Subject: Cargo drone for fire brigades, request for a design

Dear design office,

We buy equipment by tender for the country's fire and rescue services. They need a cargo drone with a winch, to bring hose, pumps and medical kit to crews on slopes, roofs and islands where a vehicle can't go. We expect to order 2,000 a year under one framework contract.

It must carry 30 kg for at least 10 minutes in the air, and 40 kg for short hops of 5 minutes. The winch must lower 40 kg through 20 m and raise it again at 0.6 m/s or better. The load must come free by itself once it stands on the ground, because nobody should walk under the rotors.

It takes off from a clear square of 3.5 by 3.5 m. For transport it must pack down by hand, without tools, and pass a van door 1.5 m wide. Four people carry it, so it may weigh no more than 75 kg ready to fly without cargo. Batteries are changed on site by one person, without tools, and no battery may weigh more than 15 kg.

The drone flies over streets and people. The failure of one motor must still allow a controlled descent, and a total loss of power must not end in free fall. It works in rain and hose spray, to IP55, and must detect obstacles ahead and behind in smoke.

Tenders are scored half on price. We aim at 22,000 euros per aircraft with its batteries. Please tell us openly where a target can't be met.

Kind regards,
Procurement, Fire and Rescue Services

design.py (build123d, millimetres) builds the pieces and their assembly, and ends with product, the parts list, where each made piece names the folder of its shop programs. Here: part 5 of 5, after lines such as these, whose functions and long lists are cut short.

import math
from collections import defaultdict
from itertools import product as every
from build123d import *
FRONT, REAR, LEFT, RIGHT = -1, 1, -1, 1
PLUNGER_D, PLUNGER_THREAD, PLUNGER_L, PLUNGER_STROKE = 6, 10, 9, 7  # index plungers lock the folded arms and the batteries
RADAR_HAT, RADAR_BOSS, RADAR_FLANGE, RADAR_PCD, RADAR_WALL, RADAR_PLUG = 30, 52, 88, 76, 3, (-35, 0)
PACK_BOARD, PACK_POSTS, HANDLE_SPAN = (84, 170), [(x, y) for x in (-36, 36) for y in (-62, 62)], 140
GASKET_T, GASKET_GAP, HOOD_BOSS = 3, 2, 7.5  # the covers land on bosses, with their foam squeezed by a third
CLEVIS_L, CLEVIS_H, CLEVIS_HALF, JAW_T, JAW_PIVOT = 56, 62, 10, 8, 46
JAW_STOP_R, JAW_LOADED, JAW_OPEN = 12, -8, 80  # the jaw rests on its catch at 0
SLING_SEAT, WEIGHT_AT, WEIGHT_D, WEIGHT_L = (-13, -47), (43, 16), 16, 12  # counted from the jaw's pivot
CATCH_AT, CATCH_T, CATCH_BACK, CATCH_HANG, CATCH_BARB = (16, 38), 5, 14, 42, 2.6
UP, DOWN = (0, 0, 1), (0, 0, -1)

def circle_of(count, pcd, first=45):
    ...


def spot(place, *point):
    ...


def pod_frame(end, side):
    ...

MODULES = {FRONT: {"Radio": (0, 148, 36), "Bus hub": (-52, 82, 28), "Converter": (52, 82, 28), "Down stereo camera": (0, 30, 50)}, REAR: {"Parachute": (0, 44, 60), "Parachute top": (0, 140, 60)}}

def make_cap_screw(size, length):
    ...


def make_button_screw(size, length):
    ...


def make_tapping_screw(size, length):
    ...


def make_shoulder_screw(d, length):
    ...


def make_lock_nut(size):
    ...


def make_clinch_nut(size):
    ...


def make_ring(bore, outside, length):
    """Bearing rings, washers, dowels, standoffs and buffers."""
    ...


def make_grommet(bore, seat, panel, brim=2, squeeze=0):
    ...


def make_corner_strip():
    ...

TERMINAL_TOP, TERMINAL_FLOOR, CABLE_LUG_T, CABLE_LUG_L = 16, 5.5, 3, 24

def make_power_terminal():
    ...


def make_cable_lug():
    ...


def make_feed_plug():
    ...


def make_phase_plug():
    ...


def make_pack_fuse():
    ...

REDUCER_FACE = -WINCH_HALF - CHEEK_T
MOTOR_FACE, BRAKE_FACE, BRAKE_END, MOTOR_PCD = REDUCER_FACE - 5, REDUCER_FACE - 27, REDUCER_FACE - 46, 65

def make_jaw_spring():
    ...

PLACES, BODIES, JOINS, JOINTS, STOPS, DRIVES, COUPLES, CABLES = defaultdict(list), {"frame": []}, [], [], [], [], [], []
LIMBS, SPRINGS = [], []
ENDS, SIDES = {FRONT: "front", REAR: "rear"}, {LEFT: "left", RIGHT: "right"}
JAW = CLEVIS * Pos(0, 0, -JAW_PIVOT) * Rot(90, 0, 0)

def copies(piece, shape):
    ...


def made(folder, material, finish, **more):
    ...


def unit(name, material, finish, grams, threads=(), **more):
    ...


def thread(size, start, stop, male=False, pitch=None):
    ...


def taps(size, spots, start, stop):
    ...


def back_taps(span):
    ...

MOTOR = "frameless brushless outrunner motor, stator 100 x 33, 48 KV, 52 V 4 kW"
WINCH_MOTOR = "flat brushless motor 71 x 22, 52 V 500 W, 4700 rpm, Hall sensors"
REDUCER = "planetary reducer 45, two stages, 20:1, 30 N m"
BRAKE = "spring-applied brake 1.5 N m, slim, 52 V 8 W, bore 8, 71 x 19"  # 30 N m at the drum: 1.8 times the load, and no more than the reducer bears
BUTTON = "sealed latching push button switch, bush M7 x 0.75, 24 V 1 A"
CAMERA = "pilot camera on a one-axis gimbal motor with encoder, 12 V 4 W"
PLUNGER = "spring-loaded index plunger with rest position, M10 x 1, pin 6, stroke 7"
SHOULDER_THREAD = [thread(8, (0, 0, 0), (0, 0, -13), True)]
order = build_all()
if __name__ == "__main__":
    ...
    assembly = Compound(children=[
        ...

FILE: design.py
        *copies("Cap grommet", make_grommet(3, 6, 2.2, squeeze=0.35)),  # Cap grommet
        *copies("Jaw pin", make_shoulder_screw(8, 2 * CLEVIS_HALF)),  # Jaw pin
        *copies("Catch pin", make_shoulder_screw(4, 6)),  # Catch pin
        *copies("Spring pin", make_ring(3, 5, 2 * CLEVIS_HALF)),  # Spring pin
        *copies("Jaw weight", make_ring(6.4, WEIGHT_D, WEIGHT_L)),  # Jaw weight
        *copies("Jaw spring", make_jaw_spring()),  # Jaw spring
        *copies("Pack fuse", make_pack_fuse()),  # Pack fuse
        *copies("Lens seal", make_ring(16, 23, GASKET_T)),  # Lens seal
        *copies("Corner strip", make_corner_strip()),  # Corner strip
        *copies("Feed plug", make_feed_plug()),  # Feed plug
        *copies("Power terminal", make_power_terminal()),  # Power terminal
        *copies("Cable lug", make_cable_lug()),  # Cable lug
        *copies("Phase plug", make_phase_plug()),  # Phase plug
        *copies("Screw M3x6", make_cap_screw(3, 6)),  # Screw M3x6
        *copies("Screw M3x8", make_cap_screw(3, 8)),  # Screw M3x8
        *copies("Screw M3x12", make_cap_screw(3, 12)),  # Screw M3x12
        *copies("Screw M3x16", make_cap_screw(3, 16)),  # Screw M3x16
        *copies("Screw M3x40", make_cap_screw(3, 40)),  # Screw M3x40
        *copies("Screw M3x45", make_cap_screw(3, 45)),  # Screw M3x45
        *copies("Screw M4x8", make_cap_screw(4, 8)),  # Screw M4x8
        *copies("Screw M4x10", make_cap_screw(4, 10)),  # Screw M4x10
        *copies("Screw M4x12", make_cap_screw(4, 12)),  # Screw M4x12
        *copies("Screw M5x8", make_cap_screw(5, 8)),  # Screw M5x8
        *copies("Screw M5x12", make_cap_screw(5, 12)),  # Screw M5x12
        *copies("Screw M5x30", make_cap_screw(5, 30)),  # Screw M5x30
        *copies("Screw M5x40", make_cap_screw(5, 40)),  # Screw M5x40
        *copies("Screw M6x12", make_cap_screw(6, 12)),  # Screw M6x12
        *copies("Screw M6x16", make_cap_screw(6, 16)),  # Screw M6x16
        *copies("Screw M6x40", make_cap_screw(6, 40)),  # Screw M6x40
        *copies("Screw M6x55", make_cap_screw(6, 55)),  # Screw M6x55
        *copies("Screw M6x80", make_cap_screw(6, 80)),  # Screw M6x80
        *copies("Button screw M4x12", make_button_screw(4, 12)),  # Button screw M4x12
        *copies("Button screw M6x16", make_button_screw(6, 16)),  # Button screw M6x16
        *copies("Tapping screw 2.9x9.5", make_tapping_screw(2.9, 9.5)),  # Tapping screw 2.9x9.5
        *copies("Tapping screw 3.5x13", make_tapping_screw(3.5, 13)),  # Tapping screw 3.5x13
        *copies("Tapping screw 3.5x9.5", make_tapping_screw(3.5, 9.5)),  # Tapping screw 3.5x9.5
        *copies("Lock nut M3", make_lock_nut(3)),  # Lock nut M3
        *copies("Lock nut M4", make_lock_nut(4)),  # Lock nut M4
        *copies("Lock nut M5", make_lock_nut(5)),  # Lock nut M5
        *copies("Lock nut M6", make_lock_nut(6)),  # Lock nut M6
        *copies("Lock nut M8", make_lock_nut(8)),  # Lock nut M8
        *copies("Clinch nut M4", make_clinch_nut(4)),  # Clinch nut M4
        *copies("Clinch nut M6", make_clinch_nut(6)),  # Clinch nut M6
    ])

    def rotors(turns):
        return {drive["joint"]: 360 * turns for drive in DRIVES if drive["joint"].endswith("rotor")}

    product = {
        "name": "Cargo drone with coaxial rotors and winch",
        "yearly": 2000,
        "pieces": {
            "Side beam left": made("side_beam_left", "aluminium 6061-T6", "aluminium"),
            "Side beam right": made("side_beam_right", "aluminium 6061-T6", "aluminium"),
            "Cross member": made("cross_member", "aluminium 6061-T6", "black anodised"),
            "Corner block front left": made("corner_block_front_left", "aluminium 6061-T6", "black anodised"),
            "Corner block front right": made("corner_block_front_right", "aluminium 6061-T6", "black anodised"),
            "Corner block rear left": made("corner_block_rear_left", "aluminium 6061-T6", "black anodised"),
            "Corner block rear right": made("corner_block_rear_right", "aluminium 6061-T6", "black anodised"),
            "Long side post": made("long_side_post", "aluminium 6061-T6", "black anodised"),
            "Short side post": made("short_side_post", "aluminium 6061-T6", "black anodised"),
            "Leg front": made("leg_front", "aluminium 6061-T6", "black paint"),
            "Leg rear": made("leg_rear", "aluminium 6061-T6", "black paint"),
            "Leg plate front": made("leg_plate_front", "aluminium 6061-T6", "black paint"),
            "Leg plate rear": made("leg_plate_rear", "aluminium 6061-T6", "black paint"),
            "Cross rod front": made("cross_rod_front", "aluminium 6061-T6", "black paint"),
            "Cross rod rear": made("cross_rod_rear", "aluminium 6061-T6", "black paint"),
            "Extension rod front": made("extension_rod_front", "aluminium 6061-T6", "black anodised"),
            "Extension rod rear": made("extension_rod_rear", "aluminium 6061-T6", "black anodised"),
            "Antenna bracket front": made("antenna_bracket_front", "aluminium 5052-H32", "black anodised"),
            "Antenna bracket rear": made("antenna_bracket_rear", "aluminium 5052-H32", "black anodised"),
            "Motor mount front": made("motor_mount_front", "aluminium 6061-T6", "black anodised"),
            "Motor mount rear": made("motor_mount_rear", "aluminium 6061-T6", "black anodised"),
            "Gear rail": made("gear_rail", "aluminium 6061-T6", "black anodised"),
            "Tee cap": made("tee_cap", "aluminium A380", "black paint"),
            "Tee saddle": made("tee_saddle", "aluminium A380", "black paint"),
            "Aerial collar": made("aerial_collar", "aluminium 6061-T6", "black anodised"),
            "Radar mount": made("radar_mount", "PA6-GF30", "black plastic"),
            "Power tray": made("power_tray", "aluminium 5052-H32", "black anodised"),
            "Bay floor": made("bay_floor", "aluminium 5052-H32", "black anodised"),
            "Tray lid": made("tray_lid", "PC-ABS V0", "black plastic"),
            "Box hanger": made("box_hanger", "stainless steel 304", "stainless steel"),
            "Battery guide": made("battery_guide", "PA6-GF30", "black plastic"),
            "Battery tub": made("battery_tub", "PC-ABS V0", "#33352f plastic"),
            "Battery lid": made("battery_lid", "PC-ABS V0", "#33352f plastic"),
            "Battery seal": made("battery_seal", "foam", "black rubber"),  # closed-cell EPDM
            "Pack heat sink": made("pack_heat_sink", "aluminium 6063-T6", "black anodised"),
            "Sensor bracket": made("sensor_bracket", "aluminium 5052-H32", "black anodised"),
            "Camera bracket": made("camera_bracket", "aluminium 5052-H32", "black anodised"),
            "Nose deck": made("nose_deck", "aluminium 5052-H32", "black anodised"),
            "Nose cover": made("nose_cover", "PC-ABS", "#f03a1e plastic"),
            "Nose gasket": made("nose_gasket", "foam", "black rubber"),  # closed-cell EPDM
            "Nose pan": made("nose_pan", "PC-ABS", "#33352f plastic"),
            "Tail deck": made("tail_deck", "aluminium 5052-H32", "black anodised"),
            "Tail cover": made("tail_cover", "PC-ABS", "#f03a1e plastic"),
            "Tail gasket": made("tail_gasket", "foam", "black rubber"),  # closed-cell EPDM
            "Tail pan": made("tail_pan", "PC-ABS", "#33352f plastic"),
            "Root fitting": made("root_fitting", "aluminium A380", "black paint"),
            "Hinge sleeve": made("hinge_sleeve", "aluminium A380", "black paint"),
            "Latch lever": made("latch_lever", "stainless steel 420", "blackened steel"),
            "Cam shoe": made("cam_shoe", "sintered stainless steel", "black paint"),
            "Lever fork": made("lever_fork", "PA6", "black plastic"),
            "Motor plate": made("motor_plate", "aluminium 6061-T6", "black anodised"),
            "Motor base": made("motor_base", "aluminium A380", "aluminium"),
            "Motor bell": made("motor_bell", "aluminium A380", "black paint"),
            "Motor shaft": made("motor_shaft", "stainless steel 420", "stainless steel"),
            "Bearing spacer": made("bearing_spacer", "aluminium 6061-T6", "aluminium"),
            "Rain cap": made("rain_cap", "PA6-GF30", "black plastic"),
            "Hub plate": made("hub_plate", "aluminium 6061-T6", "black anodised"),
            "Hub spacer": made("hub_spacer", "aluminium A380", "black paint"),
            "Pod cover": made("pod_cover", "PC-ABS", "#2b2d31 plastic"),
            "Controller case": made("controller_case", "aluminium A380", "#3a3c3e paint"),
            "Controller lid": made("controller_lid", "PA6-GF30 V0", "black plastic"),
            "Blade CCW": made("blade_ccw", "PA6-GF30", "black plastic"),
            "Blade CW": made("blade_cw", "PA6-GF30", "black plastic"),
            "Blade core CW": made("blade_core_cw", "PA6-GF30", "black plastic"),
            "Blade core CCW": made("blade_core_ccw", "PA6-GF30", "black plastic"),
            "Red lamp lens": made("lamp_lens", "PC", "#f2b8b8 plastic"),
            "Green lamp lens": made("lamp_lens", "PC", "#b8f2d8 plastic"),
            "Controller board": made("controller_board", "FR4", "green plastic"),
            "Capacitor board": made("capacitor_board", "FR4", "green plastic"),
            "Power board": made("power_board", "FR4", "green plastic"),
            "Flight board": made("flight_board", "FR4", "green plastic"),
            "Battery board": made("battery_board", "FR4", "green plastic"),
            "Winch board": made("winch_board", "FR4", "green plastic"),
            "Winch motor cheek": made("winch_motor_cheek", "aluminium 5052-H32", "black anodised"),
            "Winch axle cheek": made("winch_axle_cheek", "aluminium 5052-H32", "black anodised"),
            "Winch shroud": made("winch_shroud", "PA6-GF30", "black plastic"),
            "Winch motor cap": made("winch_motor_cap", "aluminium A380", "black paint"),
            "Winch driver cap": made("winch_driver_cap", "aluminium A380", "aluminium"),  # silver paint
            "Winch drum": made("winch_drum", "aluminium 6061-T6", "aluminium"),
            "Winch axle": made("winch_axle", "aluminium 6061-T6", "aluminium"),
            "Line roller": made("line_roller", "aluminium 6061-T6", "aluminium"),
            "Fairlead": made("fairlead", "aluminium 6061-T6", "aluminium"),
            "Hook ring": made("hook_ring", "aluminium A380", "aluminium"),  # silver paint
            "Hook jaw": made("hook_jaw", "aluminium 6061-T6", "aluminium"),
            "Hook catch": made("hook_catch", "aluminium 6061-T6", "aluminium"),
            "Hook stem": made("hook_stem", "aluminium 6061-T6", "aluminium", threads=[thread(10, (0, 0, -3), (0, 0, -19), True)]),
            "Hook clevis": made("hook_clevis", "aluminium 6061-T6", "aluminium", threads=taps(10, [(0, 0)], 0, -15)),
            "Red arm tube": unit("roll-wrapped carbon-fibre tube 52 x 48, cut and drilled", "carbon fibre", "#f03a1e paint", 360),
            "Black arm tube": unit("roll-wrapped carbon-fibre tube 52 x 48, cut and drilled", "carbon fibre", "black paint", 360),
            "Stator": unit(MOTOR, "electrical steel", "copper", 860),
            "Magnet ring": unit(MOTOR, "steel", "blackened steel", 480),
            "Motor bearing inner": {"bought": "BEARING 6003"},
            "Motor bearing outer": {"bought": "BEARING 6003"},
            "Small drum bearing inner": {"bought": "BEARING 6805"},
            "Small drum bearing outer": {"bought": "BEARING 6805"},
            "Large drum bearing inner": unit("sealed ball bearing 6809, 45 x 58 x 7", "bearing steel", "steel", 14),
            "Large drum bearing outer": unit("sealed ball bearing 6809, 45 x 58 x 7", "bearing steel", "steel", 26),
            "Circlip": unit("shaft circlip DIN 471 17 x 1, groove 16.2 x 1.1", "spring steel", "blackened spring steel", 0.8, flexible=True),
            "Blade bolt": unit("shoulder screw 10 x 20, M8, ISO 7379, 12.9, black zinc flake", "alloy steel 12.9", "blackened steel", 27, SHOULDER_THREAD),

            "Hinge pin": unit("shoulder screw 10 x 55, M8, ISO 7379, 12.9, black zinc flake", "alloy steel 12.9", "blackened steel", 48, SHOULDER_THREAD),
            "Plunger body": unit(PLUNGER, "stainless steel", "stainless steel", 6, [thread(PLUNGER_THREAD, (0, 0, 0), (0, 0, -PLUNGER_L), True, 1)]),
            "Plunger pin": unit(PLUNGER, "stainless steel", "black plastic", 9),
            "Blade washer": unit("ptfe washer 10.2 x 38 x 0.5", "PTFE", "white plastic", 1.2),
            "Blade bush": unit("sintered bronze bush 10 x 14 x 10, oiled", "sintered bronze", "bronze", 5),
            "Spring shim": unit("shim washer 10 x 20 x 0.3, hard stainless", "stainless steel", "stainless steel", 0.55),
            "Flanged bush": unit("flanged composite bush 10 x 12 x 10, flange 18", "mild steel strip with sintered bronze and PTFE lining", "tin-plated steel", 3.7),
            "Swing bolt": unit("swing bolt DIN 444 M6 x 50, A2-70", "stainless steel", "stainless steel", 18, [thread(6, (28, 0, 0), (50, 0, 0), True)]),
            "Barrel nut": unit("barrel nut M6, 10 x 20, slotted, class 10, zinc flake", "alloy steel 10.9", "zinc steel", 10, [thread(6, (-5, 0, 0), (5, 0, 0))]),
            "Lever bush": unit("composite bush 10 x 12 x 6", "mild steel strip with sintered bronze and PTFE lining", "tin-plated steel", 1.5),
            "Lock sensor": unit("inductive proximity sensor M5 x 0.5, 22 long, 12 V", "stainless steel", "stainless steel", 4, [thread(5, (0, 0, 0), (0, 0, 20), True, 0.5)]),
            "Sensor nut": unit("sensor lock nut M5 x 0.5", "stainless steel", "stainless steel", 0.5, [thread(5, (0, 0, 0), (0, 0, 2.5), pitch=0.5)]),
            "Thermal pad": unit("thermal gap pad 40 x 46 x 3, soft, 6 W/m K", "silicone", "grey rubber", 13.5),
            "Pack thermal pad": unit("thermal gap pad 66 x 34 x 3, soft, 6 W/m K", "silicone", "grey rubber", 16),
            "Foot": unit("domed rubber tube plug for 25.4 x 2", "rubber EPDM", "black rubber", 18),
            "Grommet": unit("rubber grommet, hole 12, bore 6, panel 2", "rubber EPDM", "black rubber", 1),
            "Stub aerial": unit("stub aerial 2.4 and 5.8 GHz, M5 stud", "ABS", "black plastic", 20, [thread(5, (0, 0, 0), (0, 0, -12), True)]),
            "Satellite antenna": unit("RTK satellite antenna 64 x 40, 5 V", "ASA", "black plastic", 110, taps(6, [(0, 0)], 0, 12)),
            "Link antenna": unit("video link antenna 54 x 80", "ASA", "black plastic", 70, taps(6, [(0, 0)], 0, 12)),
            "Rear radar": unit("rotating phased-array radar 110 x 134, 12 V 12 W", "ASA", "#7b7c78 plastic", 620, taps(4, circle_of(4, RADAR_PCD), 0, -10)),
            "Front radar": unit("phased-array radar module, 12 V 8 W", "ASA", "#7b7c78 plastic", 210, back_taps(26)),
            "Front stereo camera": unit("stereo camera module, base 100, 12 V 3 W", "aluminium", "black paint", 150, back_taps(26)),
            "Down stereo camera": unit("downward stereo camera module with lamp, 12 V 6 W", "ASA", "#45464a plastic", 240, back_taps(50)),
            "Radio": unit("fan-cooled video and control radio module, six aerial ports, 12 V 15 W", "aluminium", "black paint", 190, back_taps(36)),
            "Bus hub": unit("CAN bus hub module with Ethernet switch, 8 ports, 12 V", "aluminium", "black paint", 80, back_taps(28)),
            "Converter": unit("dual DC-DC converter module, 60 V to 2 x 12 V 8 A, fused", "aluminium", "aluminium", 130, back_taps(28)),
            "Parachute": unit("parachute canister for 120 kg with its own trigger, 12 V converter and bus panel", "nylon", "#33352f plastic", 2150, taps(4, [(sign * span, y) for _, y, span in MODULES[REAR].values() for sign in (-1, 1)], 0, 9)),
            "Gimbal stator": unit(CAMERA, "aluminium", "black paint", 16, [thread(3, (x, 34, 0), (x, 28, 0)) for x in (-8, 8)]),
            "Gimbal rotor": unit(CAMERA, "aluminium", "black paint", 12),
            "Pilot camera": unit(CAMERA, "aluminium", "#45464a paint", 55),
            "Stop button": unit(BUTTON + ", normally closed", "PBT", "red plastic", 3, [thread(7, (0, 0, 0), (0, 0, 7), True, 0.75)]),
            "Battery button": unit(BUTTON, "PBT", "black plastic", 3, [thread(7, (0, 0, 0), (0, 0, 7), True, 0.75)]),
            "Button nut": unit("panel nut M7 x 0.75", "nickel-plated brass", "chrome", 0.8, [thread(7, (0, 0, 0), (0, 0, 2), pitch=0.75)]),
            "Sealing washer": {"bought": "NYLON M5"},
            "Sealing washer M3": {"bought": "NYLON M3"},
            "Washer M4": {"bought": "ISO7089 M4"},
            "Cell stack": unit("14 lithium pouch cells 38 Ah in series, 52.2 V, with heating foil and thermistors", "lithium polymer", "aluminium", 10150),
            "Face pad": unit("self-adhesive flame-retardant foam sheet 8, cut to 200 x 180", "foam", "black rubber", 14),
            "End pad": unit("self-adhesive flame-retardant foam strip 20 x 36, cut to length", "foam", "black rubber", 6.5),
            "Battery plug": unit("blade battery plug, 2 poles and bus, 350 A", "PBT", "black plastic", 140),
            "Battery socket": unit("blind-mate blade battery socket with floating contacts, 2 poles and bus, 350 A", "PBT", "black plastic", 130, [thread(4, (0, y, -12), (-9, y, -12)) for y in (-30, 30)]),
            "Battery handle": unit("bridge handle 140, M5 inserts", "PA6-GF30", "black plastic", 70, taps(5, [(0, -HANDLE_SPAN / 2), (0, HANDLE_SPAN / 2)], 0, 12)),
            "Reducer case": unit(REDUCER, "steel", "steel", 170, taps(3, circle_of(3, MOTOR_PCD), MOTOR_FACE, REDUCER_FACE)),
            "Reducer output": unit(REDUCER, "steel", "steel", 160),
            "Reducer sun": unit(REDUCER, "steel", "steel", 25),
            "Winch stator": unit(WINCH_MOTOR, "aluminium", "black paint", 200),
            "Winch rotor": unit(WINCH_MOTOR, "steel", "steel", 90),
            "Brake body": unit(BRAKE, "steel", "zinc steel", 370),
            "Brake disc": unit(BRAKE, "aluminium", "black plastic", 30),
            "Drum key": unit("parallel key DIN 6885 B 5 x 5 x 18", "steel C45", "steel", 3.5),
            "Encoder magnet": {"bought": "MAGNET 6x3"},
            "Winch line": unit("braided polyethylene cord 2.5 mm, 21 m, 5 kN", "cord", "light grey plastic", 80),
            "Load pin": unit("load measuring pin 10 x 86, 1 kN, M8", "stainless steel", "stainless steel", 70, [thread(8, (0, 0, REDUCER_FACE + 0.5), (0, 0, REDUCER_FACE - 11), True)]),
            "Line cutter": unit("hot-wire line cutter, M12 mount, 52 V 30 W for 2 s", "ceramic", "white plastic", 15, taps(12, [(0, 0)], 0, 13)),
            "Winch gland": unit("cable gland M12 x 1.5, for a cable of 6", "nickel-plated brass", "chrome", 14, [thread(12, (0, 0, 0), (0, 0, -8), True, 1.5)]),
            "Gland nut": unit("gland lock nut M12 x 1.5", "nickel-plated brass", "chrome", 4, [thread(12, (0, 0, 0), (0, 0, 4), pitch=1.5)]),
            "Winch tie": unit("hexagon standoff M5 x 80, female-female, 8 across flats, aluminium", "aluminium", "aluminium", 11, taps(5, [(0, 0)], 0, 15) + taps(5, [(0, 0)], 80, 65)),
            "Board standoff": unit("hexagon standoff M3 x 10, male-female, 5.5 across flats, stainless", "stainless steel", "stainless steel", 2, [thread(3, (0, 0, 0), (0, 0, -4), True), thread(3, (0, 0, 10), (0, 0, 2))]),
            "Board damper": unit("rubber buffer 8 x 12, M3 female both ends", "rubber NR", "black rubber", 2, taps(3, [(0, 0)], 0, 5) + taps(3, [(0, 0)], 12, 7)),
            "Clinch standoff": {"bought": "STANDOFF M4x16"},
            "Small grommet": unit("rubber grommet, hole 6, bore 3.2, panel 2", "rubber EPDM", "black rubber", 0.3),
            "Duct grommet": unit("rubber grommet, hole 19, bore 17, panel 6", "rubber EPDM", "black rubber", 1),
            "Root grommet": unit("rubber sleeve grommet, hole 19, bore 17, panel 10", "rubber EPDM", "black rubber", 1.2),
            "Lead grommet": unit("three-way rubber grommet, holes 5.5, bores 4", "rubber EPDM", "black rubber", 0.6),
            "Inlet seal": unit("slit membrane grommet of the feed plug, hole 26, with ways for two leads", "silicone", "black rubber", 1.3),
            "Vent screw": unit("membrane vent screw M3 x 3 with seal, IP67", "stainless steel", "stainless steel", 0.4, [thread(3, (0, 0, 0), (0, 0, -3), True)]),
            "Cheek grommet": unit("rubber grommet, hole 9, bore 6.6, panel 3", "rubber EPDM", "black rubber", 0.3),
            "Beam spacer": unit("aluminium round spacer M6 x 12, plain, outside 12", "aluminium", "aluminium", 2.6),
            "Cross spacer": unit("aluminium round spacer M6 x 36, plain, outside 12", "aluminium", "aluminium", 7.9),
            "Plate spacer": unit("aluminium round spacer M6 x 64, plain, outside 10, anodised", "aluminium", "aluminium", 8),
            "Key spacer": unit("aluminium round spacer M5 x 16, plain, outside 10", "aluminium", "aluminium", 2.4),
            "Frame pin 8x55": unit("slotted spring pin 8 x 55, ISO 8752, stainless", "stainless steel", "stainless steel", 12.5),
            "Latch pin": unit("shoulder screw 6 x 20, M5, ISO 7379, 12.9, black zinc flake", "alloy steel 12.9", "blackened steel", 8, [thread(5, (0, 0, 0), (0, 0, -9.5), True)]),
            "Cross bolt": unit("shoulder screw 6 x 60, M5, ISO 7379, 12.9, black zinc flake", "alloy steel 12.9", "blackened steel", 17, [thread(5, (0, 0, 0), (0, 0, -9.5), True)]),
            "Cross bolt washer": unit("shim washer DIN 988 6 x 12 x 1, stainless", "stainless steel", "stainless steel", 0.7),
            "Set screw M5x12": {"bought": "ISO4026 M5x12"},
            "Blade ring": unit("ptfe washer 20.6 x 38 x 0.5", "PTFE", "white plastic", 0.9),
            "Disc spring": unit("disc spring DIN 2093 C 20, 20 x 10.2 x 0.5, free height 1.15", "spring steel", "blackened spring steel", 0.9, flexible=True),
            "Cap grommet": unit("rubber sealing grommet, hole 6, neck 6.7, bore 3, panel 2.2", "rubber EPDM", "black rubber", 0.3),
            "Jaw pin": unit("shoulder screw 8 x 20, M6, ISO 7379, 12.9, black zinc flake", "alloy steel 12.9", "blackened steel", 15, [thread(6, (0, 0, 0), (0, 0, -11), True)]),
            "Catch pin": unit("shoulder screw 4 x 6, M3, 12.9, black zinc flake", "alloy steel 12.9", "blackened steel", 1.8, [thread(3, (0, 0, 0), (0, 0, -4.5), True)]),
            "Spring pin": unit("slotted spring pin 5 x 20, ISO 8752, stainless", "stainless steel", "stainless steel", 1.9),
            "Jaw weight": unit("round spacer M6 x 12, plain, outside 16, stainless", "stainless steel", "stainless steel", 16),
            "Jaw spring": unit("torsion spring, wire 1.2, coil 15, 5 turns, 1.4 N mm a degree, wound up 145 degrees as fitted", "stainless spring steel 301", "stainless steel", 2.8, flexible=True),
            "Pack fuse": unit("bolt-down fuse 350 A 70 V in a covered holder", "PBT", "black plastic", 45),
            "Lens seal": unit("self-adhesive closed-cell EPDM foam ring 16 x 23 x 3", "foam", "black rubber", 0.1),
            "Corner strip": unit("self-adhesive closed-cell EPDM foam strip 10 x 10, cut to length", "foam", "black rubber", 2),
            "Feed plug": unit("keyed two-pole bullet connector, board socket with its plug, 90 A", "nylon", "yellow plastic", 15),
            "Power terminal": unit("solder-in power terminal M6, 16 x 16, 350 A", "brass", "tin-plated steel", 25, taps(6, [(0, 0)], TERMINAL_TOP, TERMINAL_FLOOR)),
            "Cable lug": unit("tubular crimp cable lug 25 mm2, M6, sleeved", "copper", "tin-plated steel", 10),
            "Phase plug": unit("keyed three-pole bullet connector pair with its holder, 60 A, 120 A peak", "nylon", "black plastic", 12),
            "Screw M3x6": {"bought": "ISO4762 M3x6"},
            "Screw M3x8": {"bought": "ISO4762 M3x8"},
            "Screw M3x12": {"bought": "ISO4762 M3x12"},
            "Screw M3x16": {"bought": "ISO4762 M3x16"},
            "Screw M3x40": {"bought": "ISO4762 M3x40"},
            "Screw M3x45": {"bought": "ISO4762 M3x45"},
            "Screw M4x8": {"bought": "ISO4762 M4x8"},
            "Screw M4x10": {"bought": "ISO4762 M4x10"},
            "Screw M4x12": {"bought": "ISO4762 M4x12"},
            "Screw M5x8": {"bought": "ISO4762 M5x8"},
            "Screw M5x12": {"bought": "ISO4762 M5x12"},
            "Screw M5x30": {"bought": "ISO4762 M5x30"},
            "Screw M5x40": {"bought": "ISO4762 M5x40"},
            "Screw M6x12": {"bought": "ISO4762 M6x12"},
            "Screw M6x16": {"bought": "ISO4762 M6x16"},
            "Screw M6x40": {"bought": "ISO4762 M6x40"},
            "Screw M6x55": {"bought": "ISO4762 M6x55"},
            "Screw M6x80": {"bought": "ISO4762 M6x80"},
            "Button screw M4x12": {"bought": "ISO7380 M4x12"},
            "Button screw M6x16": {"bought": "ISO7380 M6x16"},
            "Tapping screw 2.9x9.5": {"bought": "TAPPING 2.9x9.5"},
            "Tapping screw 3.5x13": {"bought": "TAPPING 3.5x13"},
            "Tapping screw 3.5x9.5": {"bought": "TAPPING 3.5x9.5"},
            "Lock nut M3": {"bought": "ISO10511 M3"},
            "Lock nut M4": {"bought": "ISO10511 M4"},
            "Lock nut M5": {"bought": "ISO7040 M5"},
            "Lock nut M6": {"bought": "ISO7040 M6"},
            "Lock nut M8": {"bought": "ISO7040 M8"},
            "Clinch nut M4": {"bought": "CLINCH M4"},
            "Clinch nut M6": {"bought": "CLINCH M6"},
        },
        "bodies": BODIES,
        "joins": JOINS,  # every thread in metal without a lock nut is set with threadlocker
        "joints": JOINTS,
        "stops": STOPS,
        "limbs": LIMBS,
        "springs": SPRINGS,
        "couples": COUPLES,
        "drives": DRIVES,
        "tools": [{"on": "Hook jaw-1", "at": spot(JAW, *SLING_SEAT, 0), "payload_kg": 40}],  # the winch's rating, to be flown on one pack only once its current path is resized; with both packs the load pin limits take-off to 30 kg
        "balances": True,
        # Rails
        #   12 V, 2 x 8 A: the converter, fed by the nose trunk, for the flight board, the bus hub and all that hangs on the hub.
        #   12 V and 3.3 V, under 1 A: made on each controller and on the winch board for their own gates and logic.
        # Loads
        #   Rotor motors, 8 x 80 A peak from the rail: three phase leads each from its controller; two 8 mm2 wires and a bus cable to each controller from the power board; all are plugged.
        #   Winch motor, 10 A and 16 A peak, its Hall sensors, brake and line cutter: the winch board, fed by the winch cable; the encoder sits on that board, and the load pin has its own lead.
        #   Radars, stereo cameras, radio with its fan and gimbal: the bus hub. Rear radar and parachute: the tail trunk. Six link aerials and the pilot camera's video lead: the radio.
        #   Bus and run line: flight board, hub, the nose's bus cable, power board, and from there every controller, the winch, the tail and both packs.
        #   Lock sensors: the upper controller of their arm. Stop button: it opens the run line at the flight board, which cuts every gate supply; only while airborne does a drive hold its own on.
        "cables": CABLES,  # the winch line and the parachute's bridle are braided cord
        "order": order,
        "show": [{"move": {**rotors(2), "camera tilt": 90, "winch drum": 200}, "seconds": 1.3},
                 {"move": {**rotors(3), "hook jaw": JAW_LOADED}, "seconds": 0.5, "steady": True},
                 {"move": {**rotors(5), "hook catch": CATCH_HANG, "winch drum": 0}, "seconds": 1.2, "steady": True},
                 {"move": {**rotors(7), "winch drum": 200}, "seconds": 1.2, "steady": True},
                 {"move": {**rotors(8), "hook jaw": JAW_OPEN}, "seconds": 0.6, "steady": True},
                 {"move": {**rotors(10), "winch drum": 0, "camera tilt": 0}, "seconds": 1.3}],
        "carries": [{"on": ["Hook jaw-1"], "newtons": 392}],
        "spec": {"grams": 65000 + 1900 + 600, "volts": 52.2, "ip": 55,  # aircraft with both batteries, winch, hook
                 "loads": [{"on": f"Motor mount {name}-1", "newtons": 500, "way": UP, "at": pod_frame(end, LEFT).position} for end, name in ENDS.items()]},  # a pod's full thrust
    }
